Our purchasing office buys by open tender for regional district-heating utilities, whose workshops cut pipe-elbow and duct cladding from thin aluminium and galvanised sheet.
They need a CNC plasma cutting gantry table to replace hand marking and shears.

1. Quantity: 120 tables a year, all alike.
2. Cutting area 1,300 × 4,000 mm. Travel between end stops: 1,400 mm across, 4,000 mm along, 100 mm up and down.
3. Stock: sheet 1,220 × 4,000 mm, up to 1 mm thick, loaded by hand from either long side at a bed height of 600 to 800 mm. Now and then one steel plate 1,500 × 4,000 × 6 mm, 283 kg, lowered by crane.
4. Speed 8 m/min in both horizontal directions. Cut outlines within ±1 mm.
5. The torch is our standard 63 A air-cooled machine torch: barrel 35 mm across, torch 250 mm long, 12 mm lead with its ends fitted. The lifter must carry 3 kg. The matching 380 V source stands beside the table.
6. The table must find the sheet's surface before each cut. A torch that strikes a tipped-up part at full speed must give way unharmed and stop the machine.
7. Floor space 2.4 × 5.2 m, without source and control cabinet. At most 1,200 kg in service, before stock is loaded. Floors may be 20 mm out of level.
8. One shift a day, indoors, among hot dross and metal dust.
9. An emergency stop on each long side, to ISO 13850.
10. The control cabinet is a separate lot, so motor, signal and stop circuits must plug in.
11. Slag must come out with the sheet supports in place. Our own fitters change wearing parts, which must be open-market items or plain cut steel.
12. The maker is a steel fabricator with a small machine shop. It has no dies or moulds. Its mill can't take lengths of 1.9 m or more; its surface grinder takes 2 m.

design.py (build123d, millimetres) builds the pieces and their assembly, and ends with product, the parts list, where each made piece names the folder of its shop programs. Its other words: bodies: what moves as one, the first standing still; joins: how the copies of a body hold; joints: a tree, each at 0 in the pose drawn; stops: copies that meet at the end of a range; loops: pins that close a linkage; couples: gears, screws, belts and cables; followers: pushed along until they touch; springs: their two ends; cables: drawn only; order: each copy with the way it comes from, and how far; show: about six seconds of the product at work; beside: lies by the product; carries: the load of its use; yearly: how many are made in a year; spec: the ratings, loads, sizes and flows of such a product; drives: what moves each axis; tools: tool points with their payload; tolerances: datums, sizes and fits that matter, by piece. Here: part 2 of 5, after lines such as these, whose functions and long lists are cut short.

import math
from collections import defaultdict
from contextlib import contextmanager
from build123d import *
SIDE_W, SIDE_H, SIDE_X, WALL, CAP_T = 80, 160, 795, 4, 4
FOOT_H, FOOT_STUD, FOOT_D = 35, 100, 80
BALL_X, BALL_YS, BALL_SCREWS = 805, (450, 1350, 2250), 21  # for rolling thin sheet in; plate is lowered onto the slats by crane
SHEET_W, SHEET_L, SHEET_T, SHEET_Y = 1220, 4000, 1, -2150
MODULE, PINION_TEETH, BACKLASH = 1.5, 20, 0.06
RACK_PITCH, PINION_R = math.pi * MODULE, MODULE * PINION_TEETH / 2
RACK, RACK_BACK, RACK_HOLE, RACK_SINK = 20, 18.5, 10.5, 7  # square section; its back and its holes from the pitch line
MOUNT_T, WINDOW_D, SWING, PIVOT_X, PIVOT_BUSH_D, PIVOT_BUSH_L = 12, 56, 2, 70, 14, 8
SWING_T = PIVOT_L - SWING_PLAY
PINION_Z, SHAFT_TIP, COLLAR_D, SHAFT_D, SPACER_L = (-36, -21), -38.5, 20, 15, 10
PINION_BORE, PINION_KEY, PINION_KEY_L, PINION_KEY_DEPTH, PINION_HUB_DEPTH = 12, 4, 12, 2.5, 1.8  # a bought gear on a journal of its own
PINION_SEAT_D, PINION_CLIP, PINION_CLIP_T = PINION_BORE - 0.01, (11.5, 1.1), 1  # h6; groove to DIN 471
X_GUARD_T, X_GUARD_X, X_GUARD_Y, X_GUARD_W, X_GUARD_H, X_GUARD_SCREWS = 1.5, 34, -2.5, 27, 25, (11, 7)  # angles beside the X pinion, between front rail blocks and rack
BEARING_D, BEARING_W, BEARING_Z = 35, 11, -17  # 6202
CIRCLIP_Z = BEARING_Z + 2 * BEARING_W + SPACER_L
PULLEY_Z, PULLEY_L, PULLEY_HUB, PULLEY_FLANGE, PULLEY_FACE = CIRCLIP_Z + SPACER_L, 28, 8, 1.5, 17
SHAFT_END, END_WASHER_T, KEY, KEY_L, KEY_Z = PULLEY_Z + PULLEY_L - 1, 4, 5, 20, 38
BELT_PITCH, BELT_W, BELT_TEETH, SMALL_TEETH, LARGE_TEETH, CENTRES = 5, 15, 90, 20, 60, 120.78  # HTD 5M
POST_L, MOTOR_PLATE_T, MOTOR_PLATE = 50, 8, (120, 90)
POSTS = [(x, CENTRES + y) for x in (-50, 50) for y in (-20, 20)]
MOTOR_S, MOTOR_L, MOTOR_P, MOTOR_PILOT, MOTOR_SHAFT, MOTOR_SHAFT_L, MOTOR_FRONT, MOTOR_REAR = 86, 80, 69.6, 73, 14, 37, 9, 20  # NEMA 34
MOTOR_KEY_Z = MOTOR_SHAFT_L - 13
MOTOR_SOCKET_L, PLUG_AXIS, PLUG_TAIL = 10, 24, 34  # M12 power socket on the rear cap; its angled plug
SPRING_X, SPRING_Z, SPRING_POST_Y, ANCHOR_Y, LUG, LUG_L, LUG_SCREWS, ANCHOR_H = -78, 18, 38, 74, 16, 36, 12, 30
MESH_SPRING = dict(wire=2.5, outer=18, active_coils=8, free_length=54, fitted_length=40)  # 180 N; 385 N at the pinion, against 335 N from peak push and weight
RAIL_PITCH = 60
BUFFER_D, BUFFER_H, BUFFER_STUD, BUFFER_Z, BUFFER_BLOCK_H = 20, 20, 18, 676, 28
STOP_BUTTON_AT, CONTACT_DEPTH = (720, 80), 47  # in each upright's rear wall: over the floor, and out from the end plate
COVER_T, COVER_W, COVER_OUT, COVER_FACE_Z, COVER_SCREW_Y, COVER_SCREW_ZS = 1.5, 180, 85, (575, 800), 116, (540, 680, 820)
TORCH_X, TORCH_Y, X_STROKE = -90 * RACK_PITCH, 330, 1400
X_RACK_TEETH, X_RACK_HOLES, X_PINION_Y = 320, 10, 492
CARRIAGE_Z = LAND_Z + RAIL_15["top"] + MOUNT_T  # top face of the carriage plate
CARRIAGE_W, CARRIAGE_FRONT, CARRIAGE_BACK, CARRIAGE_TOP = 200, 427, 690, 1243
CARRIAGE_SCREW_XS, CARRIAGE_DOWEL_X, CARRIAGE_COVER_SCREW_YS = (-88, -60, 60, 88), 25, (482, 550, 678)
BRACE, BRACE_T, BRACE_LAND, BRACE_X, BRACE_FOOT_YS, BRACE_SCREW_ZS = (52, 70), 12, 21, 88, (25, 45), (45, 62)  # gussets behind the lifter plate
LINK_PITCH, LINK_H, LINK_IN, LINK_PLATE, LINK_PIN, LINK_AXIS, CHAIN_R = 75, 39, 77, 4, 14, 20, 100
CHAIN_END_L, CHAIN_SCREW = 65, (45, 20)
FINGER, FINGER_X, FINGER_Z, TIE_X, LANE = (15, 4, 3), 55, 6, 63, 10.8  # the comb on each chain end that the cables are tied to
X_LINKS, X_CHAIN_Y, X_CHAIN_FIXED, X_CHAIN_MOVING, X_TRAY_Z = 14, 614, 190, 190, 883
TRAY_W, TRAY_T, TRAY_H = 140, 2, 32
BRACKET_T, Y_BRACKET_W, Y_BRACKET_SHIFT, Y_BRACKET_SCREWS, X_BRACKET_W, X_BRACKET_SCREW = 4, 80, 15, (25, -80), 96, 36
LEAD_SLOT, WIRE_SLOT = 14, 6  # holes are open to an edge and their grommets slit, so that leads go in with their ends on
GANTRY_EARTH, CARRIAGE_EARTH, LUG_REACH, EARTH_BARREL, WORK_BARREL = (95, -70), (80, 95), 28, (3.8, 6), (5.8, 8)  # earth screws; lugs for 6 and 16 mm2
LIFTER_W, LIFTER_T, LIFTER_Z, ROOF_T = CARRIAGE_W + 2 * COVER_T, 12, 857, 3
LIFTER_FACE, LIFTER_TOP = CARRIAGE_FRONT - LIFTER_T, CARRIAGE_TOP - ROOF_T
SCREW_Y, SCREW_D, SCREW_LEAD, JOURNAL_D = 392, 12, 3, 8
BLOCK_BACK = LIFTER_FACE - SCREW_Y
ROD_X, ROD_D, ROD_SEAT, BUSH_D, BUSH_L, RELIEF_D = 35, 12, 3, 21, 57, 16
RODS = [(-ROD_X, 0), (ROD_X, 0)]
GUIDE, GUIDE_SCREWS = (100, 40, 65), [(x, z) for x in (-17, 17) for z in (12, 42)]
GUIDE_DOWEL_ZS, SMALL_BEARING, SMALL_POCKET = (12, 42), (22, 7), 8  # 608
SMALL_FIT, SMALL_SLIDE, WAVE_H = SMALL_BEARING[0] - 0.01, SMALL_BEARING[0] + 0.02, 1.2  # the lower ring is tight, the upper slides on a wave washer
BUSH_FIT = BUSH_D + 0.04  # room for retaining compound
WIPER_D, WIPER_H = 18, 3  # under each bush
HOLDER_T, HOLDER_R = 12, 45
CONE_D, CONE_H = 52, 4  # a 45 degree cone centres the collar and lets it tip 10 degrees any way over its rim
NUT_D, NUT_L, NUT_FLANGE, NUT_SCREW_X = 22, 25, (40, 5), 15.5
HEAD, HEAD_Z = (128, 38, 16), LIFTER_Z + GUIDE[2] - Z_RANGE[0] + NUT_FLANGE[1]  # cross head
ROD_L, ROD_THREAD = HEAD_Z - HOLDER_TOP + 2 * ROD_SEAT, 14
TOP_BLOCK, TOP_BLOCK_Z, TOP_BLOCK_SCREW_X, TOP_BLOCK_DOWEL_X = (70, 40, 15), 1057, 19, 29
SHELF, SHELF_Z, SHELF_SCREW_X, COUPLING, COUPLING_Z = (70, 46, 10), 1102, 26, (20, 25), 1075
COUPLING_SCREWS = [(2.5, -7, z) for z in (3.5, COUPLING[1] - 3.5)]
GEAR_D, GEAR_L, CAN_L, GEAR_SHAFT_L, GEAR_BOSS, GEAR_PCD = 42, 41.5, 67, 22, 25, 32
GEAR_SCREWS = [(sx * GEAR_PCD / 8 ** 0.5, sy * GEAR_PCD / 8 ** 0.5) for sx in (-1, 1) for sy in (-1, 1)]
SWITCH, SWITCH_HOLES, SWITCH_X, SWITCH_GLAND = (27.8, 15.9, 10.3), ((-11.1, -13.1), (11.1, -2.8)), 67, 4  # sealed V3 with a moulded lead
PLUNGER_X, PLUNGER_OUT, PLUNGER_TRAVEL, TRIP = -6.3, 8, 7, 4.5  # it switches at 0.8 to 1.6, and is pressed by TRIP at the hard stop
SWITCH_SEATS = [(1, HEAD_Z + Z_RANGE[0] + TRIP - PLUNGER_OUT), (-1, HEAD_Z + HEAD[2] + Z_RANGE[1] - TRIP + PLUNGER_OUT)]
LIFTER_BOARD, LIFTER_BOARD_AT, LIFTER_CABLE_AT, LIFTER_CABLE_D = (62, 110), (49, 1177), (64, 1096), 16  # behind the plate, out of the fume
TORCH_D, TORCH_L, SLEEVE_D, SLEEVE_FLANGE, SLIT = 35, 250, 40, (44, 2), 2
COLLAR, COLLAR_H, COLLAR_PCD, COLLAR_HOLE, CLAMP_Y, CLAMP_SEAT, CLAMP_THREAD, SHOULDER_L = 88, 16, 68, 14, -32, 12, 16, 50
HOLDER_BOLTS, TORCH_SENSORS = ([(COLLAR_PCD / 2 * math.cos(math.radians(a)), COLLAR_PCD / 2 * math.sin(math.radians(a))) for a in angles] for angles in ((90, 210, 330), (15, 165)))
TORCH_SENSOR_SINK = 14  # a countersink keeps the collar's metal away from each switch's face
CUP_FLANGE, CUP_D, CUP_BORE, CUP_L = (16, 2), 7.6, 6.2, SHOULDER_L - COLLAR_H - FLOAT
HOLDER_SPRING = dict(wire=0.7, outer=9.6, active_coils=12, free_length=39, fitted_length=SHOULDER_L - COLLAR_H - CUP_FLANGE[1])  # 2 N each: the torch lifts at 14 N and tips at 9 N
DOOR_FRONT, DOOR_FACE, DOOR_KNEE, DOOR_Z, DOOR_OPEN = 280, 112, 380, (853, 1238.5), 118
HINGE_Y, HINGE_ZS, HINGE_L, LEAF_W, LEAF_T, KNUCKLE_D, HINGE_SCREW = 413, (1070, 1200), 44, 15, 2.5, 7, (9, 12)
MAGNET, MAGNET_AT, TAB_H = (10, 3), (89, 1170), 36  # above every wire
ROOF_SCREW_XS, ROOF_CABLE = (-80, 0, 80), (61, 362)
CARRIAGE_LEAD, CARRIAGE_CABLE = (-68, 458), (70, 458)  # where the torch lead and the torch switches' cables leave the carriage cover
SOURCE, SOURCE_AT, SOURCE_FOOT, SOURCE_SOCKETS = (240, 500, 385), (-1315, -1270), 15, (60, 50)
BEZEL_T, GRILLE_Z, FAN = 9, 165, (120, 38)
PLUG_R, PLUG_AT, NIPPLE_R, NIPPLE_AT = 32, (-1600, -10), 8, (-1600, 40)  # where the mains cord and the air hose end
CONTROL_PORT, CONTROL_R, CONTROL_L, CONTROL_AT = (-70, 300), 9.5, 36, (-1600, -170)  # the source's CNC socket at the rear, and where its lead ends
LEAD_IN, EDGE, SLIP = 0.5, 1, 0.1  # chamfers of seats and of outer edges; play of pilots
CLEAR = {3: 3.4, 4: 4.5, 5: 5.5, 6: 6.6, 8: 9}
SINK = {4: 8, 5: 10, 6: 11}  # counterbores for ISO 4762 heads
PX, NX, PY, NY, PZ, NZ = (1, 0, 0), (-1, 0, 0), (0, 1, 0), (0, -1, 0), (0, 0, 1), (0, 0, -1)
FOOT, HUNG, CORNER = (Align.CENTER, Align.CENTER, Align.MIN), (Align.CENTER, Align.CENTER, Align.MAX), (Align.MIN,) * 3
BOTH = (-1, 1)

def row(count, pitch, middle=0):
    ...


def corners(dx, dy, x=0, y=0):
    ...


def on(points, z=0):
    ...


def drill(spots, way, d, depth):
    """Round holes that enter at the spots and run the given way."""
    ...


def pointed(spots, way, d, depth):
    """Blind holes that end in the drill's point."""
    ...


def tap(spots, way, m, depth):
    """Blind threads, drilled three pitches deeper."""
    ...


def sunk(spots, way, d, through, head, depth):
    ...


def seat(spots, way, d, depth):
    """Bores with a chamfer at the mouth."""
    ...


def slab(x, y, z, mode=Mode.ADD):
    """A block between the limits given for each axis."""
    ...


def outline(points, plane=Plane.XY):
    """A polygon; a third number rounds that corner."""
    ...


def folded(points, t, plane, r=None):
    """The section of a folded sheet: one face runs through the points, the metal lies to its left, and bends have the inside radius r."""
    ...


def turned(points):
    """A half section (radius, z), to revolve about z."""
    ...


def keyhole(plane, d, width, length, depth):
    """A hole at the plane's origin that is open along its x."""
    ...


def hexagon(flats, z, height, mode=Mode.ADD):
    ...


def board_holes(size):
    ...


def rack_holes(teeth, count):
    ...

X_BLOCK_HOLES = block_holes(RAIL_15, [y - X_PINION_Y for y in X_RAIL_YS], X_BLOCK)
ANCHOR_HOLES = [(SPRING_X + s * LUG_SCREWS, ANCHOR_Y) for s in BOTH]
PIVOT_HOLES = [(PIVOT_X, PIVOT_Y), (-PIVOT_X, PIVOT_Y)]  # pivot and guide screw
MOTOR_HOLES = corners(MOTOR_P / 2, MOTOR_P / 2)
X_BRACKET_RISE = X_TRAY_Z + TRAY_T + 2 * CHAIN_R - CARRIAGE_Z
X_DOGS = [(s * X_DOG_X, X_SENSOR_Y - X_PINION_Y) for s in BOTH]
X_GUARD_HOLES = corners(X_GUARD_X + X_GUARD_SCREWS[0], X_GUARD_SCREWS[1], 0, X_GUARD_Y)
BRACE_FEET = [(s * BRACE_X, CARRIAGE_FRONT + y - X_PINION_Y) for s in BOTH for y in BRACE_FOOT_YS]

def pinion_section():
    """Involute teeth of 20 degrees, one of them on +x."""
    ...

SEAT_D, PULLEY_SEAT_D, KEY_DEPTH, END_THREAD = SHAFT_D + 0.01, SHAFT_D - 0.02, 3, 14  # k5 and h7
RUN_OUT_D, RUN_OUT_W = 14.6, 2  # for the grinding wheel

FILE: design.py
SHAFT_STEPS = [(PULLEY_SEAT_D - 2 * LEAD_IN, SHAFT_END), (PULLEY_SEAT_D, SHAFT_END - LEAD_IN), (PULLEY_SEAT_D, CIRCLIP_Z + 1), (SEAT_D, CIRCLIP_Z),
               (SEAT_D, BEARING_Z), (COLLAR_D, BEARING_Z), (COLLAR_D, PINION_Z[1]), (PINION_SEAT_D, PINION_Z[1]), (PINION_SEAT_D, PINION_Z[0]),
               (PINION_CLIP[0], PINION_Z[0]), (PINION_CLIP[0], PINION_Z[0] - PINION_CLIP[1]), (PINION_SEAT_D, PINION_Z[0] - PINION_CLIP[1]),
               (PINION_SEAT_D, SHAFT_TIP + LEAD_IN), (PINION_SEAT_D - 2 * LEAD_IN, SHAFT_TIP)]  # diameter, z


def make_pinion():
    width = PINION_Z[1] - PINION_Z[0]
    with BuildPart() as gear:
        extrude(Plane.XY.offset(PINION_Z[0]) * pinion_section(), width, dir=PZ)
        drill([(0, 0, PINION_Z[0])], PZ, PINION_BORE, width)
        slab((0, PINION_BORE / 2 + PINION_HUB_DEPTH), (-PINION_KEY / 2, PINION_KEY / 2), PINION_Z, Mode.SUBTRACT)
    return gear.part


def make_pinion_shaft():
    with BuildPart() as shaft:
        revolve(turned([(0, SHAFT_END), *[(d / 2, z) for d, z in SHAFT_STEPS], (0, SHAFT_TIP)]), Axis.Z)
        with BuildSketch(Plane.XZ):
            with Locations((RUN_OUT_D / 2, BEARING_Z)):
                Rectangle(RUN_OUT_W, RUN_OUT_W, align=Align.MIN)
        revolve(axis=Axis.Z, mode=Mode.SUBTRACT)
        with BuildSketch(Plane(origin=(SHAFT_D / 2 - KEY_DEPTH, 0, KEY_Z), x_dir=PZ, z_dir=PX)):
            SlotOverall(KEY_L, KEY)  # DIN 6885 keyway
        extrude(amount=KEY, mode=Mode.SUBTRACT)
        with BuildSketch(Plane(origin=(PINION_BORE / 2 - PINION_KEY_DEPTH, 0, sum(PINION_Z) / 2), x_dir=PZ, z_dir=PX)):
            SlotOverall(PINION_KEY_L, PINION_KEY)  # the pinion's keyway
        extrude(amount=PINION_KEY, mode=Mode.SUBTRACT)
        tap([(0, 0, SHAFT_END)], NZ, 6, END_THREAD)
    return shaft.part


def make_shaft_spacer():
    with BuildPart() as spacer:
        Cylinder(COLLAR_D / 2, SPACER_L, align=FOOT)
        drill([(0, 0, 0)], PZ, SHAFT_D + 2 * SLIP, SPACER_L)
    return spacer.part


def make_motor_plate():
    with BuildPart() as plate:
        with BuildSketch():
            RectangleRounded(*MOTOR_PLATE, 6)
            with Locations(*[(x, y - CENTRES) for x, y in POSTS]):
                SlotCenterToCenter(6, CLEAR[6], rotation=90, mode=Mode.SUBTRACT)  # belt tension
        extrude(amount=MOTOR_PLATE_T)
        seat([(0, 0, MOTOR_PLATE_T)], NZ, MOTOR_PILOT + SLIP, MOTOR_PLATE_T)  # NEMA 34 pilot
        drill(on(MOTOR_HOLES), PZ, 6, MOTOR_PLATE_T)
    return plate.part


def spring_lug(height, bolt_z, d):
    with BuildPart() as lug:
        Box(LUG_L, LUG, height, align=FOOT)
        drill([(s * LUG_SCREWS, 0, 0) for s in BOTH], PZ, CLEAR[5], height)
        drill([(0, -LUG / 2, bolt_z)], PY, d, LUG)
    return lug.part


def make_spring_post():
    return spring_lug(LUG, SPRING_Z - SWING_T, 6)


def make_spring_anchor():
    return spring_lug(ANCHOR_H, SPRING_Z, 12)


def coil(wire, outer, fitted_length, **_):
    with BuildPart() as spring:
        Cylinder(outer / 2, fitted_length, align=FOOT)
        drill([(0, 0, 0)], PZ, outer - 2 * wire, fitted_length)
    return spring.part


def make_mesh_spring():
    return coil(**MESH_SPRING)


def make_holder_spring():
    return coil(**HOLDER_SPRING)


# ---- Carriage, in the drive unit's coordinates
def make_carriage_plate():
    x, front, middle = CARRIAGE_W / 2, CARRIAGE_FRONT - X_PINION_Y, -MOUNT_T / 2
    with BuildPart() as plate:
        slab((-x, x), (front, CARRIAGE_BACK - X_PINION_Y), (-MOUNT_T, 0))
        drill([(0, 0, 0)], NZ, WINDOW_D, MOUNT_T)
        sunk(on(X_BLOCK_HOLES), NZ, CLEAR[4], MOUNT_T, SINK[4], 4.5)
        drill(on([*PIVOT_HOLES, CARRIAGE_EARTH]), NZ, 8, MOUNT_T)
        drill(on(ANCHOR_HOLES), NZ, 5, MOUNT_T)
        drill(on(X_DOGS), NZ, 6, MOUNT_T)
        tap(on(X_GUARD_HOLES, -MOUNT_T), PZ, 4, 7)
        sunk(on(BRACE_FEET, -MOUNT_T), PZ, CLEAR[6], MOUNT_T, SINK[6], 6.5)
        tap([(u, front, middle) for u in CARRIAGE_SCREW_XS], PY, 6, 12)
        pointed([(s * CARRIAGE_DOWEL_X, front, middle) for s in BOTH], PY, 4, 10)  # dowels, H7
        for s in BOTH:
            tap([(s * x, y - X_PINION_Y, middle) for y in CARRIAGE_COVER_SCREW_YS], (-s, 0, 0), 4, 8)
        tap([(x, X_CHAIN_Y - X_PINION_Y + s * X_BRACKET_SCREW, middle) for s in BOTH], NX, 5, 11)
    return plate.part


def make_carriage_guard():
    out, across = X_GUARD_SCREWS
    with BuildPart() as guard:  # hangs under the carriage plate, its wall toward the pinion
        extrude(folded([(20, 0), (0, 0), (0, -X_GUARD_H)], X_GUARD_T, Plane.XZ), X_GUARD_W / 2, both=True)
        drill([(out, s * across, 0) for s in BOTH], NZ, CLEAR[4], X_GUARD_T)
    return guard.part


def make_lifter_brace():
    length, height = BRACE
    with BuildPart() as brace:  # x back from the lifter plate, y up from the carriage plate
        extrude(outline([(0, 0), (length, 0), (length, BRACE_LAND, 3), (BRACE_LAND, height, 3), (0, height)]), BRACE_T / 2, both=True)
        tap([(x, 0, 0) for x in BRACE_FOOT_YS], PY, 6, 12)
        tap([(0, y, 0) for y in BRACE_SCREW_ZS], PX, 6, 12)
    return brace.part


CARRIAGE_COVER_YS, CARRIAGE_COVER_ZS = (CARRIAGE_FRONT + 0.5 - X_PINION_Y, CARRIAGE_BACK - 1 - X_PINION_Y), (1 - MOUNT_T, 110, CARRIAGE_TOP - CARRIAGE_Z)  # hem, seam, top
CARRIAGE_COVER_HOLES = [(y - X_PINION_Y, -MOUNT_T / 2) for y in CARRIAGE_COVER_SCREW_YS]


def make_carriage_cover():
    t, x, (front, back), (low, seam, top) = COVER_T, LIFTER_W / 2, CARRIAGE_COVER_YS, CARRIAGE_COVER_ZS
    with BuildPart() as cover:  # the right side is short, so that the channel clears the brake; a skirt is butt-welded under it
        extrude(folded([(x, seam), (x, top), (-x, top), (-x, low)], t, Plane.XZ.offset(-back)), back - front)
        extrude(folded([(back + 2 * t, low), (back + 2 * t, top), (back, top)], t, Plane.YZ), x - 2 * t, both=True)
        drill([(-x, y, z) for y, z in CARRIAGE_COVER_HOLES], PX, CLEAR[4], t)
        for (u, y), d, slot in ((CARRIAGE_LEAD, 40, LEAD_SLOT), (CARRIAGE_CABLE, 12, WIRE_SLOT)):
            keyhole(Plane(origin=(u, y - X_PINION_Y, top), x_dir=NY, z_dir=NZ), d, slot, y - CARRIAGE_FRONT, t)
    return cover.part


def make_carriage_skirt():
    (front, back), (low, seam, _), chain, half, mouth = CARRIAGE_COVER_YS, CARRIAGE_COVER_ZS, X_CHAIN_Y - X_PINION_Y, X_BRACKET_W / 2 + 2, X_BRACKET_RISE + 50
    with BuildPart() as skirt:  # arches over the chain
        extrude(outline([(front, low), (chain - half, low), (chain - half, mouth, 6), (chain + half, mouth, 6), (chain + half, low), (back, low), (back, seam), (front, seam)]), COVER_T)
        drill(on(CARRIAGE_COVER_HOLES), PZ, CLEAR[4], COVER_T)
    return skirt.part


def make_x_chain_bracket():
    chain_end = X_CHAIN_MOVING - CHAIN_SCREW[0] - CARRIAGE_W / 2
    with BuildPart() as bracket:
        extrude(folded([(chain_end + 20, X_BRACKET_RISE), (0, X_BRACKET_RISE), (0, -MOUNT_T)], BRACKET_T, Plane.XZ), X_BRACKET_W / 2, both=True)
        drill([(0, s * X_BRACKET_SCREW, -MOUNT_T / 2) for s in BOTH], PX, CLEAR[5], BRACKET_T)
        drill([(chain_end, s * CHAIN_SCREW[1], X_BRACKET_RISE) for s in BOTH], NZ, CLEAR[4], BRACKET_T)
    return bracket.part


# ---- Lifter. Its plate: x across, y up from its lower edge, z forward from its face
GUIDE_DOWELS = [(0, z) for z in GUIDE_DOWEL_ZS]
TOP_BLOCK_SCREWS, TOP_BLOCK_DOWELS = ([(s * x, TOP_BLOCK_Z + TOP_BLOCK[2] / 2 - LIFTER_Z) for s in BOTH] for x in (TOP_BLOCK_SCREW_X, TOP_BLOCK_DOWEL_X))
SHELF_SCREWS = [(s * SHELF_SCREW_X, SHELF_Z + SHELF[2] / 2 - LIFTER_Z) for s in BOTH]
CARRIAGE_SCREWS, CARRIAGE_DOWELS = ([(x, CARRIAGE_Z - MOUNT_T / 2 - LIFTER_Z) for x in xs] for xs in (CARRIAGE_SCREW_XS, (-CARRIAGE_DOWEL_X, CARRIAGE_DOWEL_X)))
CARRIAGE_SCREWS += [(s * BRACE_X, CARRIAGE_Z + z - LIFTER_Z) for s in BOTH for z in BRACE_SCREW_ZS]
SWITCH_SCREWS = [(s * (SWITCH_X + x), z - LIFTER_Z + s * y) for s, z in SWITCH_SEATS for x, y in SWITCH_HOLES]
LIFTER_BOARD_HOLES = [(LIFTER_BOARD_AT[0] + x, LIFTER_BOARD_AT[1] - LIFTER_Z + y) for x, y in board_holes(LIFTER_BOARD)]
HINGE_HOLE_ZS = [z + s * HINGE_SCREW[1] for z in HINGE_ZS for s in BOTH]


def make_lifter_plate():
    x, top = LIFTER_W / 2, LIFTER_TOP - LIFTER_Z
    with BuildPart() as plate:
        slab((-x, x), (0, top), (-LIFTER_T, 0))
        sunk(on(CARRIAGE_SCREWS), NZ, CLEAR[6], LIFTER_T, SINK[6], 6.5)
        drill(on(GUIDE_SCREWS), NZ, CLEAR[6], LIFTER_T)
        drill(on(TOP_BLOCK_SCREWS + SHELF_SCREWS), NZ, CLEAR[5], LIFTER_T)
        drill(on(GUIDE_DOWELS + TOP_BLOCK_DOWELS + CARRIAGE_DOWELS), NZ, 4, LIFTER_T)  # H7
        tap(on(SWITCH_SCREWS), NZ, 3, 7)
        tap(on(LIFTER_BOARD_HOLES, -LIFTER_T), PZ, 3, 7)
        drill([(LIFTER_CABLE_AT[0], LIFTER_CABLE_AT[1] - LIFTER_Z, 0)], NZ, LIFTER_CABLE_D, LIFTER_T)
        drill([(MAGNET_AT[0], MAGNET_AT[1] - LIFTER_Z, 0)], NZ, MAGNET[0] + SLIP, MAGNET[1])
        tap([(u, top, -LIFTER_T / 2) for u in ROOF_SCREW_XS], NY, 4, 9)
        tap([(-x, z - LIFTER_Z, LIFTER_FACE - HINGE_Y - HINGE_SCREW[0]) for z in HINGE_HOLE_ZS], PX, 4, 9)
    return plate.part


def lifter_block(size, back=BLOCK_BACK):
    """The blank of a block on the lead screw's axis."""
    slab((-size[0] / 2, size[0] / 2), (back - size[1], back), (0, size[2]))


def make_guide_block():
    height = GUIDE[2]
    with BuildPart() as block:
        lifter_block(GUIDE)
        drill(on(RODS, height), NZ, RELIEF_D, height)
        seat(on(RODS, height), NZ, BUSH_FIT, BUSH_L + 1)
        seat(on(RODS), PZ, WIPER_D, WIPER_H + LEAD_IN)
        drill([(0, 0, height)], NZ, RELIEF_D, SMALL_POCKET + 2)
        seat([(0, 0, height)], NZ, SMALL_FIT, SMALL_POCKET)
        tap([(x, BLOCK_BACK, z) for x, z in GUIDE_SCREWS], NY, 6, 10)
        pointed([(x, BLOCK_BACK, z) for x, z in GUIDE_DOWELS], NY, 4, 10)
    return block.part


def make_bearing_block():
    with BuildPart() as block:
        lifter_block(TOP_BLOCK)
        drill([(0, 0, 0)], PZ, RELIEF_D, TOP_BLOCK[2])
        seat([(0, 0, 0)], PZ, SMALL_SLIDE, SMALL_POCKET + WAVE_H)
        tap([(x, BLOCK_BACK, TOP_BLOCK[2] / 2) for x, _ in TOP_BLOCK_SCREWS], NY, 5, 10)
        pointed([(x, BLOCK_BACK, TOP_BLOCK[2] / 2) for x, _ in TOP_BLOCK_DOWELS], NY, 4, 10)
    return block.part


def make_motor_shelf():
    with BuildPart() as shelf:
        lifter_block(SHELF)
        seat([(0, 0, SHELF[2])], NZ, GEAR_BOSS + SLIP, SHELF[2])
        drill(on(GEAR_SCREWS), PZ, CLEAR[4], SHELF[2])
        tap([(x, BLOCK_BACK, SHELF[2] / 2) for x, _ in SHELF_SCREWS], NY, 5, 10)
    return shelf.part


def make_cross_head():
    with BuildPart() as head:
        lifter_block(HEAD, BLOCK_BACK - 2)
        seat([(0, 0, 0)], PZ, NUT_D + SLIP, HEAD[2])
        drill(on(RODS), PZ, CLEAR[6], HEAD[2])
        seat(on(RODS), PZ, ROD_D + SLIP, ROD_SEAT)
        drill([(s * NUT_SCREW_X, 0, 0) for s in BOTH], PZ, CLEAR[4], HEAD[2])
    return head.part


def make_guide_rod():
    with BuildPart() as rod:
        Cylinder(ROD_D / 2, ROD_L, align=FOOT)
        chamfer(rod.edges().filter_by(GeomType.CIRCLE), LEAD_IN)
        tap([(0, 0, 0)], PZ, 6, ROD_THREAD)
        tap([(0, 0, ROD_L)], NZ, 6, ROD_THREAD)
    return rod.part


def make_holder_plate():
    rods = [(s * ROD_X, SCREW_Y - TORCH_Y, 0) for s in BOTH]
    x, y, r = ROD_X + 12, SCREW_Y - TORCH_Y + 14, CONE_D / 2
    with BuildPart() as plate:  # hangs under z = 0, on the torch's axis
        extrude(outline([(-HOLDER_R, -HOLDER_R, HOLDER_R - 2), (HOLDER_R, -HOLDER_R, HOLDER_R - 2), (x, y, 10), (-x, y, 10)]), -HOLDER_T)
        revolve(turned([(0, 0), (r, 0), (r - CONE_H, -CONE_H), (r - CONE_H, -HOLDER_T), (0, -HOLDER_T)]), Axis.Z, mode=Mode.SUBTRACT)
        drill(rods, NZ, CLEAR[6], HOLDER_T)
        seat(rods, NZ, ROD_D + SLIP, ROD_SEAT)
        drill(on(HOLDER_BOLTS), NZ, 5, HOLDER_T)
    return plate.part


def make_torch_collar():
    bore, cone, r = SLEEVE_D / 2, (CONE_D - SLIP) / 2, COLLAR / 2
    with BuildPart() as collar:  # lies flat on the holder plate; the wide holes let it tip round the shoulder screws
        revolve(turned([(bore, -CONE_H), (cone - CONE_H, -CONE_H), (cone, 0), (r, 0), (r, COLLAR_H - LEAD_IN), (r - LEAD_IN, COLLAR_H),
                        (bore + LEAD_IN, COLLAR_H), (bore, COLLAR_H - LEAD_IN)]), Axis.Z)
        slab((-SLIT / 2, SLIT / 2), (-r - 1, 0), (-CONE_H, COLLAR_H), Mode.SUBTRACT)
        drill(on(HOLDER_BOLTS), PZ, COLLAR_HOLE, COLLAR_H)
        with Locations(*[Plane(origin=spot, z_dir=NZ) for spot in on(TORCH_SENSORS)]):
            CounterSinkHole(8 / 2, TORCH_SENSOR_SINK / 2, counter_sink_angle=90)  # M8 x 1
        sunk([(r, CLAMP_Y, COLLAR_H / 2)], NX, CLEAR[6], r, SINK[6], r - CLAMP_SEAT)
        tap([(0, CLAMP_Y, COLLAR_H / 2)], NX, 6, CLAMP_THREAD)
    return collar.part


def make_torch_sleeve():
    bore, r, flange, top = TORCH_D / 2, SLEEVE_D / 2, SLEEVE_FLANGE[0] / 2, COLLAR_H + SLEEVE_FLANGE[1]
    with BuildPart() as sleeve:  # insulates the torch; it hangs by its flange when the clamp is slack
        revolve(turned([(bore, -CONE_H), (r - LEAD_IN, -CONE_H), (r, LEAD_IN - CONE_H), (r, COLLAR_H), (flange, COLLAR_H), (flange, top), (bore, top)]), Axis.Z)
        slab((-SLIT / 2, SLIT / 2), (-flange - 1, 0), (-CONE_H, top), Mode.SUBTRACT)
    return sleeve.part


def make_spring_cup():
    flange, t = CUP_FLANGE
    with BuildPart() as cup:  # slides on a shoulder screw and bridges the collar's hole; its tube ends the float at the screw's head
        Cylinder(flange / 2, t, align=FOOT)
        Cylinder(CUP_D / 2, CUP_L, align=FOOT)
        drill([(0, 0, 0)], PZ, CUP_BORE, CUP_L)
    return cup.part


def door_plan(rear):
    """The outside of the lifter cover from above, about the torch."""
    x, face = LIFTER_W / 2, DOOR_FACE / 2
    return [(u, y - TORCH_Y) for u, y in ((-x, rear), (-x, DOOR_KNEE), (-face, DOOR_FRONT), (face, DOOR_FRONT), (x, DOOR_KNEE), (x, rear))]


def make_lifter_door():
    t, x, rear, face = COVER_T, LIFTER_W / 2, LIFTER_FACE - 2 * COVER_T, LIFTER_FACE - TORCH_Y
    with BuildPart() as door:
        extrude(folded(door_plan(rear), t, Plane.XY), DOOR_Z[1] - DOOR_Z[0])
        extrude(folded([(x, rear - TORCH_Y), (x, face), (x - 20, face)], t, Plane.XY.offset(MAGNET_AT[1] - DOOR_Z[0])), TAB_H / 2, both=True)  # tab for the magnet
        drill([(-x, HINGE_Y - HINGE_SCREW[0] - TORCH_Y, z - DOOR_Z[0]) for z in HINGE_HOLE_ZS], PX, CLEAR[4], t)
    return door.part


def make_lifter_roof():
    with BuildPart() as roof:
        extrude(outline([(*p, 2) for p in door_plan(CARRIAGE_FRONT)]), ROOF_T)
        drill([(0, 0, 0)], PZ, 40, ROOF_T)  # the torch passes with its lead on
        drill([(ROOF_CABLE[0], ROOF_CABLE[1] - TORCH_Y, 0)], PZ, 12, ROOF_T)
        drill([(x, LIFTER_FACE + LIFTER_T / 2 - TORCH_Y, 0) for x in ROOF_SCREW_XS], PZ, CLEAR[4], ROOF_T)
    return roof.part


# ---- Bought: fasteners
CAP_HEADS = {3: (5.5, 2.5), 4: (7, 3), 5: (8.5, 4), 6: (10, 5), 8: (13, 6)}  # ISO 4762: head, key
BUTTON_HEADS = {4: (7.6, 2.2, 2.5), 5: (9.5, 2.75, 3), 6: (10.5, 3.3, 4)}  # ISO 7380: head, height, key
NUTS = {4: (7, 3.2), 6: (10, 5.2), 16: (24, 14.8)}  # ISO 4032: flats, height


def shank(m, length):
    return [(0, -length), (0.38 * m, -length), (m / 2, 0.12 * m - length)]


def make_cap_screw(m, length):
    head, key = CAP_HEADS[m]
    with BuildPart() as screw:
        revolve(turned([*shank(m, length), (m / 2, 0), (head / 2, 0), (head / 2, 0.9 * m), (head / 2 - 0.1 * m, m), (0, m)]), Axis.Z)
        hexagon(key, 0.45 * m, m, Mode.SUBTRACT)
    return screw.part


def make_low_head_screw(m, length, height, key):
    head = CAP_HEADS[m][0]
    with BuildPart() as screw:
        revolve(turned([*shank(m, length), (m / 2, 0), (head / 2, 0), (head / 2, height - 0.1 * m), (head / 2 - 0.1 * m, height), (0, height)]), Axis.Z)
        hexagon(key, height / 4, height, Mode.SUBTRACT)
    return screw.part


def make_button_screw(m, length):
    head, height, key = BUTTON_HEADS[m]
    with BuildPart() as screw:
        revolve(turned([*shank(m, length), (m / 2, 0), (head / 2, 0), (head / 2, 0.15 * height), (0.45 * head, 0.4 * height), (0.33 * head, 0.8 * height), (0.22 * head, height), (0, height)]), Axis.Z)
        hexagon(key, 0.4 * height, height, Mode.SUBTRACT)
    return screw.part


def make_countersunk_screw(m, length):
    with BuildPart() as screw:
        revolve(turned([*shank(m, length), (m / 2, -0.62 * m), (1.12 * m, 0), (0, 0)]), Axis.Z)
        hexagon(2.5, -0.45 * m, m, Mode.SUBTRACT)
    return screw.part


def make_set_screw(m, length):
    with BuildPart() as screw:
        revolve(turned([*shank(m, length), (m / 2, 0), (0, 0)]), Axis.Z)
        hexagon(m / 2, -m / 2, m, Mode.SUBTRACT)
    return screw.part


def make_shoulder_screw(d, length, m, thread, head, height, key):
    with BuildPart() as screw:
        revolve(turned([*shank(m, thread), (m / 2, 0), (d / 2 - 0.01, 0), (d / 2 - 0.01, length), (head / 2, length), (head / 2, length + height), (0, length + height)]), Axis.Z)
        hexagon(key, length + 0.4 * height, height, Mode.SUBTRACT)
    return screw.part


def make_nut(m):
    with BuildPart() as nut:
        hexagon(NUTS[m][0], 0, NUTS[m][1])
        drill([(0, 0, 0)], PZ, m, NUTS[m][1])
    return nut.part


def make_lock_nut(m):
    flats, height = NUTS[m]
    with BuildPart() as nut:
        hexagon(flats, 0, height)
        with Locations((0, 0, height)):
            Cone(0.47 * flats, 0.4 * flats, 0.45 * m, align=FOOT)  # nylon insert
        drill([(0, 0, 0)], PZ, m, 2 * height)
    return nut.part


def make_ring(bore, outer, height, edge=0):
    with BuildPart() as ring:
        Cylinder(outer / 2, height, align=FOOT)
        if bore:
            drill([(0, 0, 0)], PZ, bore, height)
        if edge:
            chamfer(ring.edges().filter_by(GeomType.CIRCLE), edge)
    return ring.part


def make_dowel(d, length):
    with BuildPart() as pin:
        Cylinder(d / 2, length, align=FOOT)
        chamfer(pin.edges().filter_by(GeomType.CIRCLE), 0.1 * d)
    return pin.part


def make_standoff(m, flats, length, stud, deep):
    with BuildPart() as post:
        hexagon(flats, 0, length)
        Cylinder(m / 2, stud, align=HUNG)
        drill([(0, 0, length)], NZ, m, deep)
    return post.part


def make_key(length=KEY_L, side=KEY):
    with BuildPart() as key:
        with BuildSketch():
            SlotOverall(length, side)
        extrude(amount=side)
    return key.part


def make_pinion_circlip():
    with BuildPart() as clip:
        with BuildSketch():
            Circle(7.6)
            Circle(PINION_CLIP[0] / 2, mode=Mode.SUBTRACT)
            with Locations((-3, -7.2), (3, -7.2)):
                Circle(1.6)
                Circle(0.75, mode=Mode.SUBTRACT)
            with Locations((0, -7)):
                Rectangle(2.4, 6, mode=Mode.SUBTRACT)
        extrude(amount=PINION_CLIP_T)
    return clip.part


def make_circlip():
    with BuildPart() as clip:
        with BuildSketch():
            Circle(18.5)
            with Locations((0, -0.6)):
                Circle(15.7, mode=Mode.SUBTRACT)
            with Locations((-5.6, -14.6), (5.6, -14.6)):
                Circle(2.4)
                Circle(1.25, mode=Mode.SUBTRACT)
            with Locations((0, -18)):
                Rectangle(6.8, 12, mode=Mode.SUBTRACT)
        extrude(amount=1.5)
    return clip.part


def make_grommet(hole, bore, panel_t):
    r, lip, barb = hole / 2, hole / 2 + 3, hole / 2 + (0.8 if hole < 20 else 1.2)
    with BuildPart() as grommet:
        revolve(turned([(bore / 2, 2), (lip, 2, 0.8), (lip, 0), (r, 0), (r, -panel_t), (barb, -panel_t), (r - 0.5, -panel_t - 2), (bore / 2, -panel_t - 2)]), Axis.Z)
    return grommet.part


def make_buffer():
    with BuildPart() as buffer:
        revolve(turned([(0, -BUFFER_STUD), (3, -BUFFER_STUD), (3, 0), (BUFFER_D / 2, 0), (BUFFER_D / 2, BUFFER_H, 2), (0, BUFFER_H)]), Axis.Z)
    return buffer.part


FOOT_BALL, FOOT_BALL_Z = 21, 13.5 - FOOT_H


def make_foot_stud():
    with BuildPart() as stud:
        Cylinder(8, FOOT_STUD, align=FOOT)
        chamfer(stud.edges().sort_by(Axis.Z)[-1], 1.2)
        hexagon(24, -9, 9)
        with Locations((0, 0, FOOT_BALL_Z)):
            Sphere(FOOT_BALL / 2)
            Cylinder(6.1, -9 - FOOT_BALL_Z, align=FOOT)
    return stud.part


def make_foot_base():
    with BuildPart() as base:
        revolve(turned([(0, -FOOT_H), (FOOT_D / 2, -FOOT_H), (FOOT_D / 2, 5.2 - FOOT_H, 2), (17.9, -20.7), (15.1, -16.5), (0, -16.5)]), Axis.Z)
        with Locations((0, 0, FOOT_BALL_Z)):
            Sphere(FOOT_BALL / 2 + 0.1, mode=Mode.SUBTRACT)
    return base.part


BALL_D, BALL_Z = 19, 16.5


def make_ball_housing():
    with BuildPart() as housing:
        revolve(turned([(0, 0), (25.5, 0), (25.5, 2), (17, 2), (17, 10, 3), (13.5, 11.5), (13, 18, 3), (9.5, 21), (0, 21)]), Axis.Z)
        with Locations((0, 0, BALL_Z)):
            Sphere(BALL_D / 2, mode=Mode.SUBTRACT)
        drill([(0, s * BALL_SCREWS, 0) for s in BOTH], PZ, CLEAR[4], 2)
    return housing.part


def make_transfer_ball():
    with BuildPart() as ball:
        with Locations((0, 0, BALL_Z)):
            Sphere(BALL_D / 2 - 0.02)
    return ball.part


# ---- Bought: guides and drives
def rail_section(size, play=0):
    w, n, h = size["w"] / 2 + play, size["waist"] / 2 + play, size["h"]
    half = [(w, -play), (w, 0.45 * h), (n, 0.58 * h), (n, 0.68 * h), (w, 0.8 * h), (w, 0.95 * h + play), (w - 0.05 * h, h + play)]
    return outline(half + [(-u, v) for u, v in half[::-1]], Plane.YZ)


def make_rail(size, length, holes):
    with BuildPart() as rail:
        extrude(rail_section(size), length / 2, both=True)
        sunk([(x, 0, size["h"]) for x in row(holes, RAIL_PITCH)], NZ, size["hole"], size["h"], size["head"], size["sink"])
    return rail.part


def make_rail_block(size):
    height = size["top"] - size["gap"]
    with BuildPart() as block:
        with Locations((0, 0, size["gap"])):
            Box(size["steel"], size["wide"], height, align=FOOT)
            Box(size["long"], 0.97 * size["wide"], 0.95 * height, align=FOOT)  # end caps with wipers
        extrude(rail_section(size, 0.1), size["long"], both=True, mode=Mode.SUBTRACT)
        drill(on(corners(size["bx"] / 2, size["by"] / 2), size["top"]), NZ, size["thread"], size["deep"])
    return block.part


def make_rack(teeth, holes):
    end, lean = teeth * RACK_PITCH / 2, math.tan(math.radians(20))
    root, tip = RACK_PITCH / 4 + 1.25 * MODULE * lean, RACK_PITCH / 4 - MODULE * lean
    flanks = [(x + dx, y) for x in row(teeth, RACK_PITCH) for dx, y in ((-root, 1.25 * MODULE), (-tip, -MODULE), (tip, -MODULE), (root, 1.25 * MODULE))]
    with BuildPart() as rack:  # the pitch line is the x axis; the teeth point to -y
        extrude(outline([(-end, RACK_BACK), (-end, 1.25 * MODULE), *flanks, (end, 1.25 * MODULE), (end, RACK_BACK)]), RACK, clean=False)
        with Locations(*[(x, RACK_HOLE, RACK) for x in rack_holes(teeth, holes)]):
            CounterBoreHole(CLEAR[6] / 2, 5.5, RACK_SINK, RACK)
    return rack.part


MOTOR_SOCKET = Plane(origin=(MOTOR_S / 2, 0, MOTOR_REAR / 2 - MOTOR_L), x_dir=PY, z_dir=PX)


def stepper_length(top, length):
    """A length of the motor behind its flange, relieved for the screw heads."""
    with BuildPart() as block:
        with Locations((0, 0, top)):
            Box(MOTOR_S, MOTOR_S, length, align=HUNG)
        for x, y in MOTOR_HOLES:
            slab((x * 0.8, x * 2), (y * 0.8, y * 2), (top - length, top), Mode.SUBTRACT)
    return block.part


def make_stepper_caps():
    with BuildPart() as caps:
        Box(MOTOR_S, MOTOR_S, MOTOR_FRONT, align=HUNG)
        chamfer(caps.edges().filter_by(Axis.Z), 6)
        Cylinder(MOTOR_PILOT / 2, 2, align=FOOT)
        drill([(0, 0, 2)], NZ, MOTOR_SHAFT + 0.1, MOTOR_FRONT + 1)
        drill(on(MOTOR_HOLES), NZ, 6.5, MOTOR_FRONT)
        add(stepper_length(MOTOR_REAR - MOTOR_L, MOTOR_REAR))
        with Locations(MOTOR_SOCKET):
            Cylinder(6, MOTOR_SOCKET_L, align=FOOT)  # M12 x 1
    return caps.part


def make_motor_plug():
    with BuildPart() as plug:  # the motor's side is z = 0; the cable leaves along x
        revolve(turned([(6, 2), (8.5, 2), (8.5, 14), (8, 14), (8, PLUG_AXIS + 8, 3), (0, PLUG_AXIS + 8), (0, MOTOR_SOCKET_L), (6, MOTOR_SOCKET_L)]), Axis.Z)
        with Locations(Plane(origin=(0, 0, PLUG_AXIS), z_dir=PX)):
            Cylinder(6.5, PLUG_TAIL, align=FOOT)
    return plug.part


def make_stepper_stator():
    return stepper_length(-MOTOR_FRONT, MOTOR_L - MOTOR_FRONT - MOTOR_REAR)


def make_stepper_shaft():
    r = MOTOR_SHAFT / 2
    with BuildPart() as shaft:
        revolve(turned([(0, 1.1 - MOTOR_FRONT), (r, 1.1 - MOTOR_FRONT), (r, MOTOR_SHAFT_L - 0.8), (r - 0.8, MOTOR_SHAFT_L), (0, MOTOR_SHAFT_L)]), Axis.Z)
        with BuildSketch(Plane(origin=(r - KEY_DEPTH, 0, MOTOR_KEY_Z), x_dir=PZ, z_dir=PX)):
            SlotOverall(KEY_L, KEY)
        extrude(amount=KEY, mode=Mode.SUBTRACT)
    return shaft.part


def make_pulley(teeth, bore, hub, set_screw=False):
    r = teeth * BELT_PITCH / (2 * math.pi) - 0.572
    with BuildPart() as pulley:
        with BuildSketch(Plane.XY.offset(PULLEY_HUB + PULLEY_FLANGE)):
            Circle(r)
            with PolarLocations(r, teeth):
                SlotOverall(4.32, 3.2, mode=Mode.SUBTRACT)
        extrude(amount=PULLEY_FACE)
        with Locations((0, 0, PULLEY_HUB), (0, 0, PULLEY_L - PULLEY_FLANGE)):
            Cylinder(r + 2.5, PULLEY_FLANGE, align=FOOT)
        Cylinder(hub / 2, PULLEY_HUB, align=FOOT)
        drill([(0, 0, 0)], PZ, bore, PULLEY_L)
        slab((0, bore / 2 + 2.3), (-KEY / 2, KEY / 2), (0, PULLEY_L), Mode.SUBTRACT)
        if set_screw:
            drill([(0, 0, PULLEY_HUB / 2)], PY, 4, hub)
    return pulley.part


def make_belt():
    large, small = (teeth * BELT_PITCH / (2 * math.pi) for teeth in (LARGE_TEETH, SMALL_TEETH))
    lean = math.asin((large - small) / CENTRES)
    wrap, run = large * (math.pi / 2 + lean), CENTRES * math.cos(lean)

    def point(s, out):  # s along the pitch line from the bottom of the large pulley
        side, s = (1, s) if s >= 0 else (-1, -s)
        side, s = (side, s) if s <= BELT_TEETH * BELT_PITCH / 2 else (-1, BELT_TEETH * BELT_PITCH - s)
        if s < wrap:
            return side * (large + out) * math.sin(s / large), -(large + out) * math.cos(s / large)
        if s < wrap + run:
            return side * ((large + out) * math.cos(lean) - (s - wrap) * math.sin(lean)), (large + out) * math.sin(lean) + (s - wrap) * math.cos(lean)
        a = lean + (s - wrap - run) / small
        return side * (small + out) * math.cos(a), CENTRES + (small + out) * math.sin(a)

    tooth, back = [(-1.6, -0.62), (-1.2, -1.9), (-0.5, -2.5), (0.5, -2.5), (1.2, -1.9), (1.6, -0.62)], 1.17
    with BuildPart() as belt:
        with BuildSketch():
            with BuildLine():
                ThreePointArc(point(-wrap, back), point(0, back), point(wrap, back))
                ThreePointArc(point(-wrap - run, back), (0, CENTRES + small + back), point(wrap + run, back))
                for s in BOTH:
                    Line(point(s * wrap, back), point(s * (wrap + run), back))
            make_face()
            Polygon(*[point(k * BELT_PITCH + u, out + 0.08) for k in range(BELT_TEETH) for u, out in tooth], align=None, mode=Mode.SUBTRACT)
        extrude(amount=BELT_W / 2, both=True)
    return belt.part


def make_gearbox():
    with BuildPart() as gearbox:
        Cylinder(GEAR_D / 2, GEAR_L, align=HUNG)
        Cylinder(GEAR_BOSS / 2, 2.5, align=FOOT)
        drill([(0, 0, 2.5)], NZ, JOURNAL_D + 0.1, 12.5)
        drill(on(GEAR_SCREWS), NZ, 4, 8)
    return gearbox.part


def make_gear_motor_can():
    with BuildPart() as can:
        revolve(turned([(0, -GEAR_L), (20.9, -GEAR_L), (20.9, -GEAR_L - CAN_L, 2), (0, -GEAR_L - CAN_L)]), Axis.Z)
        for s in BOTH:
            slab((s * 14 - 0.3, s * 14 + 0.3), (-2.4, 2.4), (-GEAR_L - CAN_L - 6, -GEAR_L - CAN_L))  # terminals
    return can.part


def make_gear_motor_shaft():
    with BuildPart() as shaft:
        with Locations((0, 0, -9.9)):
            Cylinder(JOURNAL_D / 2, GEAR_SHAFT_L + 9.9, align=FOOT)
        slab((3, 4), (-4, 4), (GEAR_SHAFT_L - 16, GEAR_SHAFT_L), Mode.SUBTRACT)
    return shaft.part


SCREW_Z = LIFTER_Z + GUIDE[2] - SMALL_POCKET  # foot of the lead screw
UPPER_BEARING_Z = TOP_BLOCK_Z + SMALL_POCKET - SMALL_BEARING[1]

def make_lead_screw():
    j, r, low, high, end = JOURNAL_D / 2, SCREW_D / 2, SMALL_BEARING[1], UPPER_BEARING_Z - SCREW_Z, COUPLING_Z + COUPLING[1] / 2 - 0.5 - SCREW_Z
    with BuildPart() as screw:
        revolve(turned([(0, 0), (j - 0.5, 0), (j, 0.5), (j, low), (r, low), (r, high), (j, high), (j, end - 0.5), (j - 0.5, end), (0, end)]), Axis.Z)
    return screw.part


def make_lead_nut():
    with BuildPart() as nut:  # the flange's seat is z = 0
        Cylinder(NUT_FLANGE[0] / 2, NUT_FLANGE[1], align=HUNG)
        Cylinder(NUT_D / 2, NUT_L - NUT_FLANGE[1], align=FOOT)
        drill([(0, 0, -NUT_FLANGE[1])], PZ, SCREW_D + 0.1, NUT_L)
        drill([(s * NUT_SCREW_X, 0, 0) for s in BOTH], NZ, 4, NUT_FLANGE[1])
    return nut.part


def make_coupling():
    d, length = COUPLING
    with BuildPart() as coupling:
        Cylinder(d / 2, length, align=FOOT)
        drill([(0, 0, 0)], PZ, JOURNAL_D, length)
        for s, z in zip(BOTH * 2, row(4, 2, length / 2)):
            slab((s * d, -s * 5), (-d, d), (z - 0.3, z + 0.3), Mode.SUBTRACT)  # flexing cuts
        for z in (0, length - 7):
            slab((-0.5, 0.5), (-d, 0), (z, z + 7), Mode.SUBTRACT)  # clamping slits
        drill(COUPLING_SCREWS, PX, 5.8, d)
        drill(COUPLING_SCREWS, NX, CLEAR[3], COUPLING_SCREWS[0][0])
        drill(COUPLING_SCREWS, NX, 3, d)
    return coupling.part


# ---- Bought: chains, switches, sockets, hinges
def link_plates(inner, start, end):
    """Side plates of a chain link from a pivot at start; inner ones carry pins, outer ones holes."""
    y = LINK_IN / 2 + (0 if inner else LINK_PLATE + 0.5)
    for s in BOTH:
        slab((start, end), (s * y, s * (y + LINK_PLATE)), (-LINK_H / 2, LINK_H / 2))
        with Locations(Plane(origin=(start, s * y, 0), z_dir=(0, s, 0))):
            Cylinder(LINK_H / 2, LINK_PLATE, align=FOOT)
            if inner:
                Cylinder(LINK_PIN / 2, 2 * LINK_PLATE + 1, align=FOOT)
            else:
                Cylinder(LINK_PIN / 2 + 0.2, LINK_PLATE, align=FOOT, mode=Mode.SUBTRACT)


def make_chain_link():
    middle, y, h = LINK_PITCH / 2, LINK_IN / 2, LINK_H / 2
    with BuildPart() as link:
        link_plates(True, 0, LINK_PITCH - h - 2)
        link_plates(False, LINK_PITCH, h + 2)
        for s in BOTH:
            slab((middle - 14, middle + 14), (s * y, s * (y + 2 * LINK_PLATE)), (-h, h))
            slab((middle - 12, middle + 12), (-y, y), (s * h, s * (h - 3.5)))  # cross bars
            drill([(middle, s * (y + 2 * LINK_PLATE + 0.5), 0)], (0, -s, 0), LINK_PIN, 3)
    return link.part


def make_chain_end(way):
    """way -1: the fixed end, its base below; 1: the moving end, which lies upside down."""
    y = LINK_IN / 2 + (LINK_PLATE if way > 0 else 2 * LINK_PLATE + 0.5)
    spots = [(way * CHAIN_SCREW[0], s * CHAIN_SCREW[1], way * (LINK_AXIS - 4)) for s in BOTH]
    with BuildPart() as end:
        link_plates(way > 0, 0, way * FINGER_X)
        slab((way * 26, way * CHAIN_END_L), (-y, y), (way * (LINK_AXIS - 4), way * LINK_AXIS))
        slab((way * (FINGER_X - 3), way * FINGER_X), (-y, y), (way * FINGER_Z, way * LINK_AXIS))
        with Locations(*[(way * (FINGER_X + FINGER[0] / 2), lane, way * (FINGER_Z + FINGER[2] / 2)) for lane in row(7, LANE)]):
            Box(*FINGER)
        drill(spots, (0, 0, way), CLEAR[4], 4)
        with Locations(*[Plane(origin=spot, z_dir=(0, 0, way)) for spot in spots]):
            Cone(4.48, 2, 2.48, align=FOOT, mode=Mode.SUBTRACT)
    return end.part


def make_cable_tie(d):
    r, (_, w, t) = d / 2, FINGER
    angle = math.atan2(-r - t, w / 2) + math.acos(r / math.hypot(r + t, w / 2))
    u, v = r * math.cos(angle), r + r * math.sin(angle)
    with BuildPart() as tie:  # round a cable that lies on a finger, whose top is z = 0
        with BuildSketch(Plane.YZ):
            with BuildLine():
                Polyline((-u, v), (-w / 2, -t), (w / 2, -t), (u, v))
                ThreePointArc((u, v), (0, d), (-u, v))
            inside = make_face()
            offset(amount=1)
            add(inside, mode=Mode.SUBTRACT)
        extrude(amount=1.25, both=True)
        with Locations((0, 0, d)):
            Box(4.7, 5, 3.6, align=FOOT)
    return tie.part


def make_proximity_switch(d, length, nut_z):
    with BuildPart() as switch:  # its face is z = 0; the lock nut is drawn set
        Cylinder(d / 2, length, align=FOOT)
        hexagon(d + 5, nut_z, 4)
    return switch.part


def make_microswitch():
    length, height, width = SWITCH
    with BuildPart() as case:  # the plunger stands out of y = 0
        slab((-length / 2, length / 2), (-height, 0), (0, width))
        drill(on(SWITCH_HOLES), PZ, 3.1, width)
        drill([(PLUNGER_X, 0, width / 2)], NY, 3.1, 3.1 + PLUNGER_TRAVEL)
        with Locations(Plane(origin=(0, -height, width / 2), z_dir=NY)):
            Cylinder(4, SWITCH_GLAND, align=FOOT)  # the lead leaves here
    return case.part


def make_plunger():
    with BuildPart() as plunger:
        with Locations(Plane(origin=(PLUNGER_X, -3, SWITCH[2] / 2), z_dir=PY)):
            Cylinder(1.5, 3 + PLUNGER_OUT, align=FOOT)
    return plunger.part


def make_socket(pins):
    with BuildPart() as socket:  # the panel's back is z = 0
        revolve(turned([(0, -8.5), (10, -8.5), (10, -2.5), (12, -2.5), (12, 0), (10, 0), (10, 13), (8.5, 13), (8.5, 3), (0, 3)]), Axis.Z)
        for r, count in [(5.5, pins)] if pins < 10 else [(5.5, 9), (2, pins - 9)]:
            with Locations((0, 0, 3)):
                with PolarLocations(r, count, start_angle=90 + 180 / count):
                    Cylinder(1 if pins < 10 else 0.5, 7, align=FOOT)
        slab((-1, 1), (7.3, 8.8), (3, 13))  # key
    return socket.part


def make_socket_nut():
    with BuildPart() as nut:
        hexagon(23, TRAY_T, 2.5)
        drill([(0, 0, TRAY_T)], PZ, 20, 2.5)
    return nut.part


def make_stop_button_collar():
    with BuildPart() as collar:  # the wall's face is z = 0
        revolve(turned([(0, -18), (11, -18), (11, 0), (14.75, 0), (14.75, 11, 2), (0, 11)]), Axis.Z)
    return collar.part


def make_stop_button_head():
    with BuildPart() as head:
        revolve(turned([(0, 11), (9, 11), (9, 20), (20, 24), (20, 36, 4), (8, 39), (0, 39)]), Axis.Z)
    return head.part


def make_stop_button_contacts():
    with BuildPart() as block:
        revolve(turned([(0, -20), (14.5, -20), (14.5, -WALL), (11, -WALL), (11, -19), (0, -19)]), Axis.Z)
        slab((-10, 10), (-19, 19), (-CONTACT_DEPTH, -20))  # two contact blocks
    return block.part


def make_ring_lug(bore, barrel):
    with BuildPart() as lug:
        Cylinder(8, 1.5, align=FOOT)
        slab((-barrel / 2, barrel / 2), (-16, 0), (0, 1.5))
        slab((-barrel / 2, barrel / 2), (-LUG_REACH, -14), (0, barrel))
        drill([(0, 0, 0)], PZ, 8.4, 1.5)
        drill([(0, -LUG_REACH, barrel / 2)], PY, bore, 11)
    return lug.part


def make_hinge_leaf(way):
    """way 1: the fixed leaf with the pin; -1: the leaf on the door. The axis is z, the seat x = KNUCKLE_D / 2."""
    r, middle = KNUCKLE_D / 2, HINGE_L / 6
    with BuildPart() as leaf:
        slab((r - LEAF_T, r), (way * (r + 0.3), way * LEAF_W), (-HINGE_L / 2, HINGE_L / 2))
        for low, high in [(-HINGE_L / 2, -middle - 0.1), (middle + 0.1, HINGE_L / 2)] if way > 0 else [(-middle, middle)]:
            slab((r - LEAF_T, r), (0, way * LEAF_W), (low, high))
            with Locations((0, 0, low)):
                Cylinder(r, high - low, align=FOOT)
        Cylinder(1.5 if way > 0 else 1.55, HINGE_L, mode=Mode.ADD if way > 0 else Mode.SUBTRACT)
        drill([(r, way * HINGE_SCREW[0], s * HINGE_SCREW[1]) for s in BOTH], NX, CLEAR[4], LEAF_T)
    return leaf.part


# ---- Bought: torch (the tip is z = 0), source, and the work
TORCH_SECTIONS = {
    "Torch body": [(4, 34), (11, 34), (11, 45), (TORCH_D / 2 - 1, 45), (TORCH_D / 2, 46), (TORCH_D / 2, TORCH_L - 30), (10, TORCH_L), (3, TORCH_L), (3, 44), (4, 44)],
    "Electrode": [(0, 7), (2, 7), (3.2, 11), (3.2, 30), (4, 30), (4, 44), (1.5, 44), (1.5, 24), (0, 24)],
    "Swirl ring": [(5, 20), (9, 20), (9, 34), (4, 34), (4, 31), (5, 31)],
    "Nozzle": [(0.6, 3), (2.5, 3), (6.5, 10), (6.5, 17), (9, 17), (9, 20), (5, 20), (5, 11), (0.6, 5)],
    "Retaining cap": [(7, 11), (10.5, 11), (10.5, 16), (14, 16), (14, 45), (11, 45), (11, 17), (7, 17)],
    "Shield": [(1.5, 0), (4, 0), (12, 10), (12, 16), (10.5, 16), (10.5, 10.5), (3.4, 1.5), (1.5, 1.5)]}


def make_torch_part(name):
    with BuildPart() as part:
        revolve(turned(TORCH_SECTIONS[name]), Axis.Z)
        if name == "Electrode":
            drill([(-4, 0, 26)], PX, 2, 8)  # air leaves the cooling bore here
    return part.part


def make_source_case():
    w, length, h = SOURCE
    with BuildPart() as case:
        slab((-w / 2 + 3, w / 2 - 3), (30 - length / 2, length / 2 - 30), (SOURCE_FOOT, SOURCE_FOOT + h))
        fillet(case.edges().filter_by(Axis.Y).group_by(Axis.Z)[-1], 12)
        offset(amount=-1.5, openings=case.faces().filter_by(Axis.Y))
        for z in row(7, 22, 170):
            slab((-w, w), (-120, 120), (z - 4, z + 4), Mode.SUBTRACT)  # louvres
    return case.part


def make_source_bezel():
    w, length, h = SOURCE
    top, y = SOURCE_FOOT + h, -length / 2
    with BuildPart() as bezel:  # one moulding at each end, with its handle and feet
        slab((-w / 2, w / 2), (y, y + 30), (SOURCE_FOOT, top + 3))
        fillet(bezel.edges().filter_by(Axis.Y), 14)
        slab((12 - w / 2, w / 2 - 12), (y + BEZEL_T, y + 30), (SOURCE_FOOT + 8, top - 8), Mode.SUBTRACT)
        extrude(outline([(-95, top), (-75, top + 55, 12), (75, top + 55, 12), (95, top), (70, top), (58, top + 35, 6), (-58, top + 35, 6), (-70, top)], Plane.XZ.offset(-y - 30)), 24)
        for s in BOTH:
            slab((s * 70, s * 105), (y, y + 30), (0, SOURCE_FOOT))
        slab((-100, 100), (y, y + 6), (top - 135, top - 25), Mode.SUBTRACT)  # control panel
        for z in row(9, 16, GRILLE_Z):
            slab((-90, 90), (y, y + BEZEL_T), (z - 4, z + 4), Mode.SUBTRACT)  # grille
        with Locations(*[Plane(origin=(x, y, SOURCE_SOCKETS[1]), z_dir=NY) for x in row(3, SOURCE_SOCKETS[0])]):
            Cylinder(15, 14, align=FOOT)  # lead sockets
    return bezel.part


def make_source_fan():
    side, depth = FAN
    with BuildPart() as fan:  # behind the rear grille
        Box(side, side, depth, align=FOOT)
        drill([(0, 0, 0)], PZ, side - 4, depth)
        Cylinder(24, depth, align=FOOT)
        with PolarLocations(40, 4):
            Box(38, 4, 4, align=FOOT)  # struts
        with Locations((0, 0, depth / 2 + 2)):
            with PolarLocations(38, 7):
                Box(34, 34, 1.5, rotation=(45, 0, 0))  # blades
    return fan.part


def make_mains_plug():
    with BuildPart() as plug:  # the cord enters at z = 0
        revolve(turned([(0, 0), (16, 0), (19, 25), (PLUG_R, 60), (PLUG_R, 140), (PLUG_R - 3, 140), (PLUG_R - 3, 96), (0, 96)]), Axis.Z)
        with Locations((0, 0, 96)):
            with PolarLocations(15, 5):
                Cylinder(3, 40, align=FOOT)
    return plug.part


def make_control_socket():
    with BuildPart() as socket:  # the panel's face is z = 0
        Cylinder(CONTROL_R, 2, align=FOOT)
        Cylinder(8, 8, align=FOOT)  # M16 x 1
    return socket.part


def make_control_plug():
    with BuildPart() as plug:  # its mouth is z = 0
        revolve(turned([(8, 0), (CONTROL_R, 0), (CONTROL_R, 9), (7.5, 9), (7.5, CONTROL_L - 10), (6, CONTROL_L), (0, CONTROL_L), (0, 5), (8, 5)]), Axis.Z)
    return plug.part


def make_air_nipple():
    with BuildPart() as nipple:  # the hose enters at z = 0
        revolve(turned([(3, 0), (NIPPLE_R, 0), (NIPPLE_R, 22), (6.5, 22), (6.5, 30), (5, 32), (6.5, 34), (5.5, 42), (3, 42)]), Axis.Z)
    return nipple.part


def make_source_display():
    with BuildPart() as display:
        Box(56, 26, 3, align=FOOT)
    return display.part


def make_source_knob():
    with BuildPart() as knob:
        Cone(16, 13, 20, align=FOOT)
    return knob.part


def make_sheet():
    x = SHEET_W / 2
    with BuildPart() as sheet:  # part cut
        slab((-x, x), (0, SHEET_L), (0, SHEET_T))
        extrude(outline([(-588, 20), (-80, 20), (-80, 1295), (-570, 1295), (-603, 1385), (-603, 85), (-582, 85)]), SHEET_T, mode=Mode.SUBTRACT)
    return sheet.part


# ---- Placing: each copy is noted with its body and its step in the order of assembly
# Screws on the gantry and the carriage that have no lock nut are set with medium thread lock.
# Dowels (m6 in H7) and the lead screw's journals (k5) are light drive fits, drawn at nominal size
PLACES, BODIES, JOINS, JOINTS, STOPS, COUPLES, SPRINGS, LOOPS, ORDER = defaultdict(list), defaultdict(list), [], [], [], [], [], [], [[]]
WORLD = Location()


def at(spot, z=PZ, x=None):
    return Plane(origin=spot, x_dir=x, z_dir=z).location


def point(frame, spot=(0, 0, 0)):
    return [round(v, 4) + 0.0 for v in (frame * Pos(*spot)).position]


def heading(frame, way):
    return [round(v, 4) + 0.0 for v in (frame * Pos(*way)).position - frame.position]


def place(piece, body, places):
    names = [f"{piece}-{len(PLACES[piece]) + k + 1}" for k in range(len(places))]
    PLACES[piece] += places
    BODIES[body] += names
    return names


def fit(names, way, travel):
    ORDER[-1].append({"put": list(names), "from": list(way), "travel": travel})
    return names


def put(piece, body, places, way, travel):
    return fit(place(piece, body, places), way, travel)


def lay(names, how):
    ORDER[-1].append({"put": names, "in_place": how})
    return names


def screw(piece, body, frame, spots, way):
    """Screws that bear on the spots and come from the given way."""
    return put(piece, body, [frame * at(spot, way) for spot in spots], heading(frame, way), int(piece.split("x")[-1]) + 5)


def join(how, copies, *others):
    JOINS.extend([copy, other, how] for copy in copies for other in others)
    return copies


@contextmanager
def aside(name, way, travel):
    """What is put together on the bench and then fitted as one."""
    ORDER.append([])
    yield
    steps = ORDER.pop()
    ORDER[-1].append({"group": name, "steps": steps})
    fit(["@" + name], way, travel)


def joint(name, kind, parent, frame, spot, axis, **more):
    JOINTS.append({"name": name, "type": kind, "on": parent, "moves": more.pop("moves", name), "at": point(frame, spot), "axis": heading(frame, axis), **more})


def spring(copy, frame, start, end, length):
    SPRINGS.append({"copy": copy, "from": [start, point(frame)], "to": [end, point(frame, (0, 0, length))]})


def lock_nuts(body, frame, spots, way):
    put("Lock nut M4", body, [frame * at(spot, way) for spot in spots], heading(frame, way), 10)


def lug_pair(frame):
    return [frame * Pos(0, 0, 1.5 * k) * Rot(0, 0, 180 * k) for k in (0, 1)]


SIDES = dict(zip(BOTH, ("left", "right")))
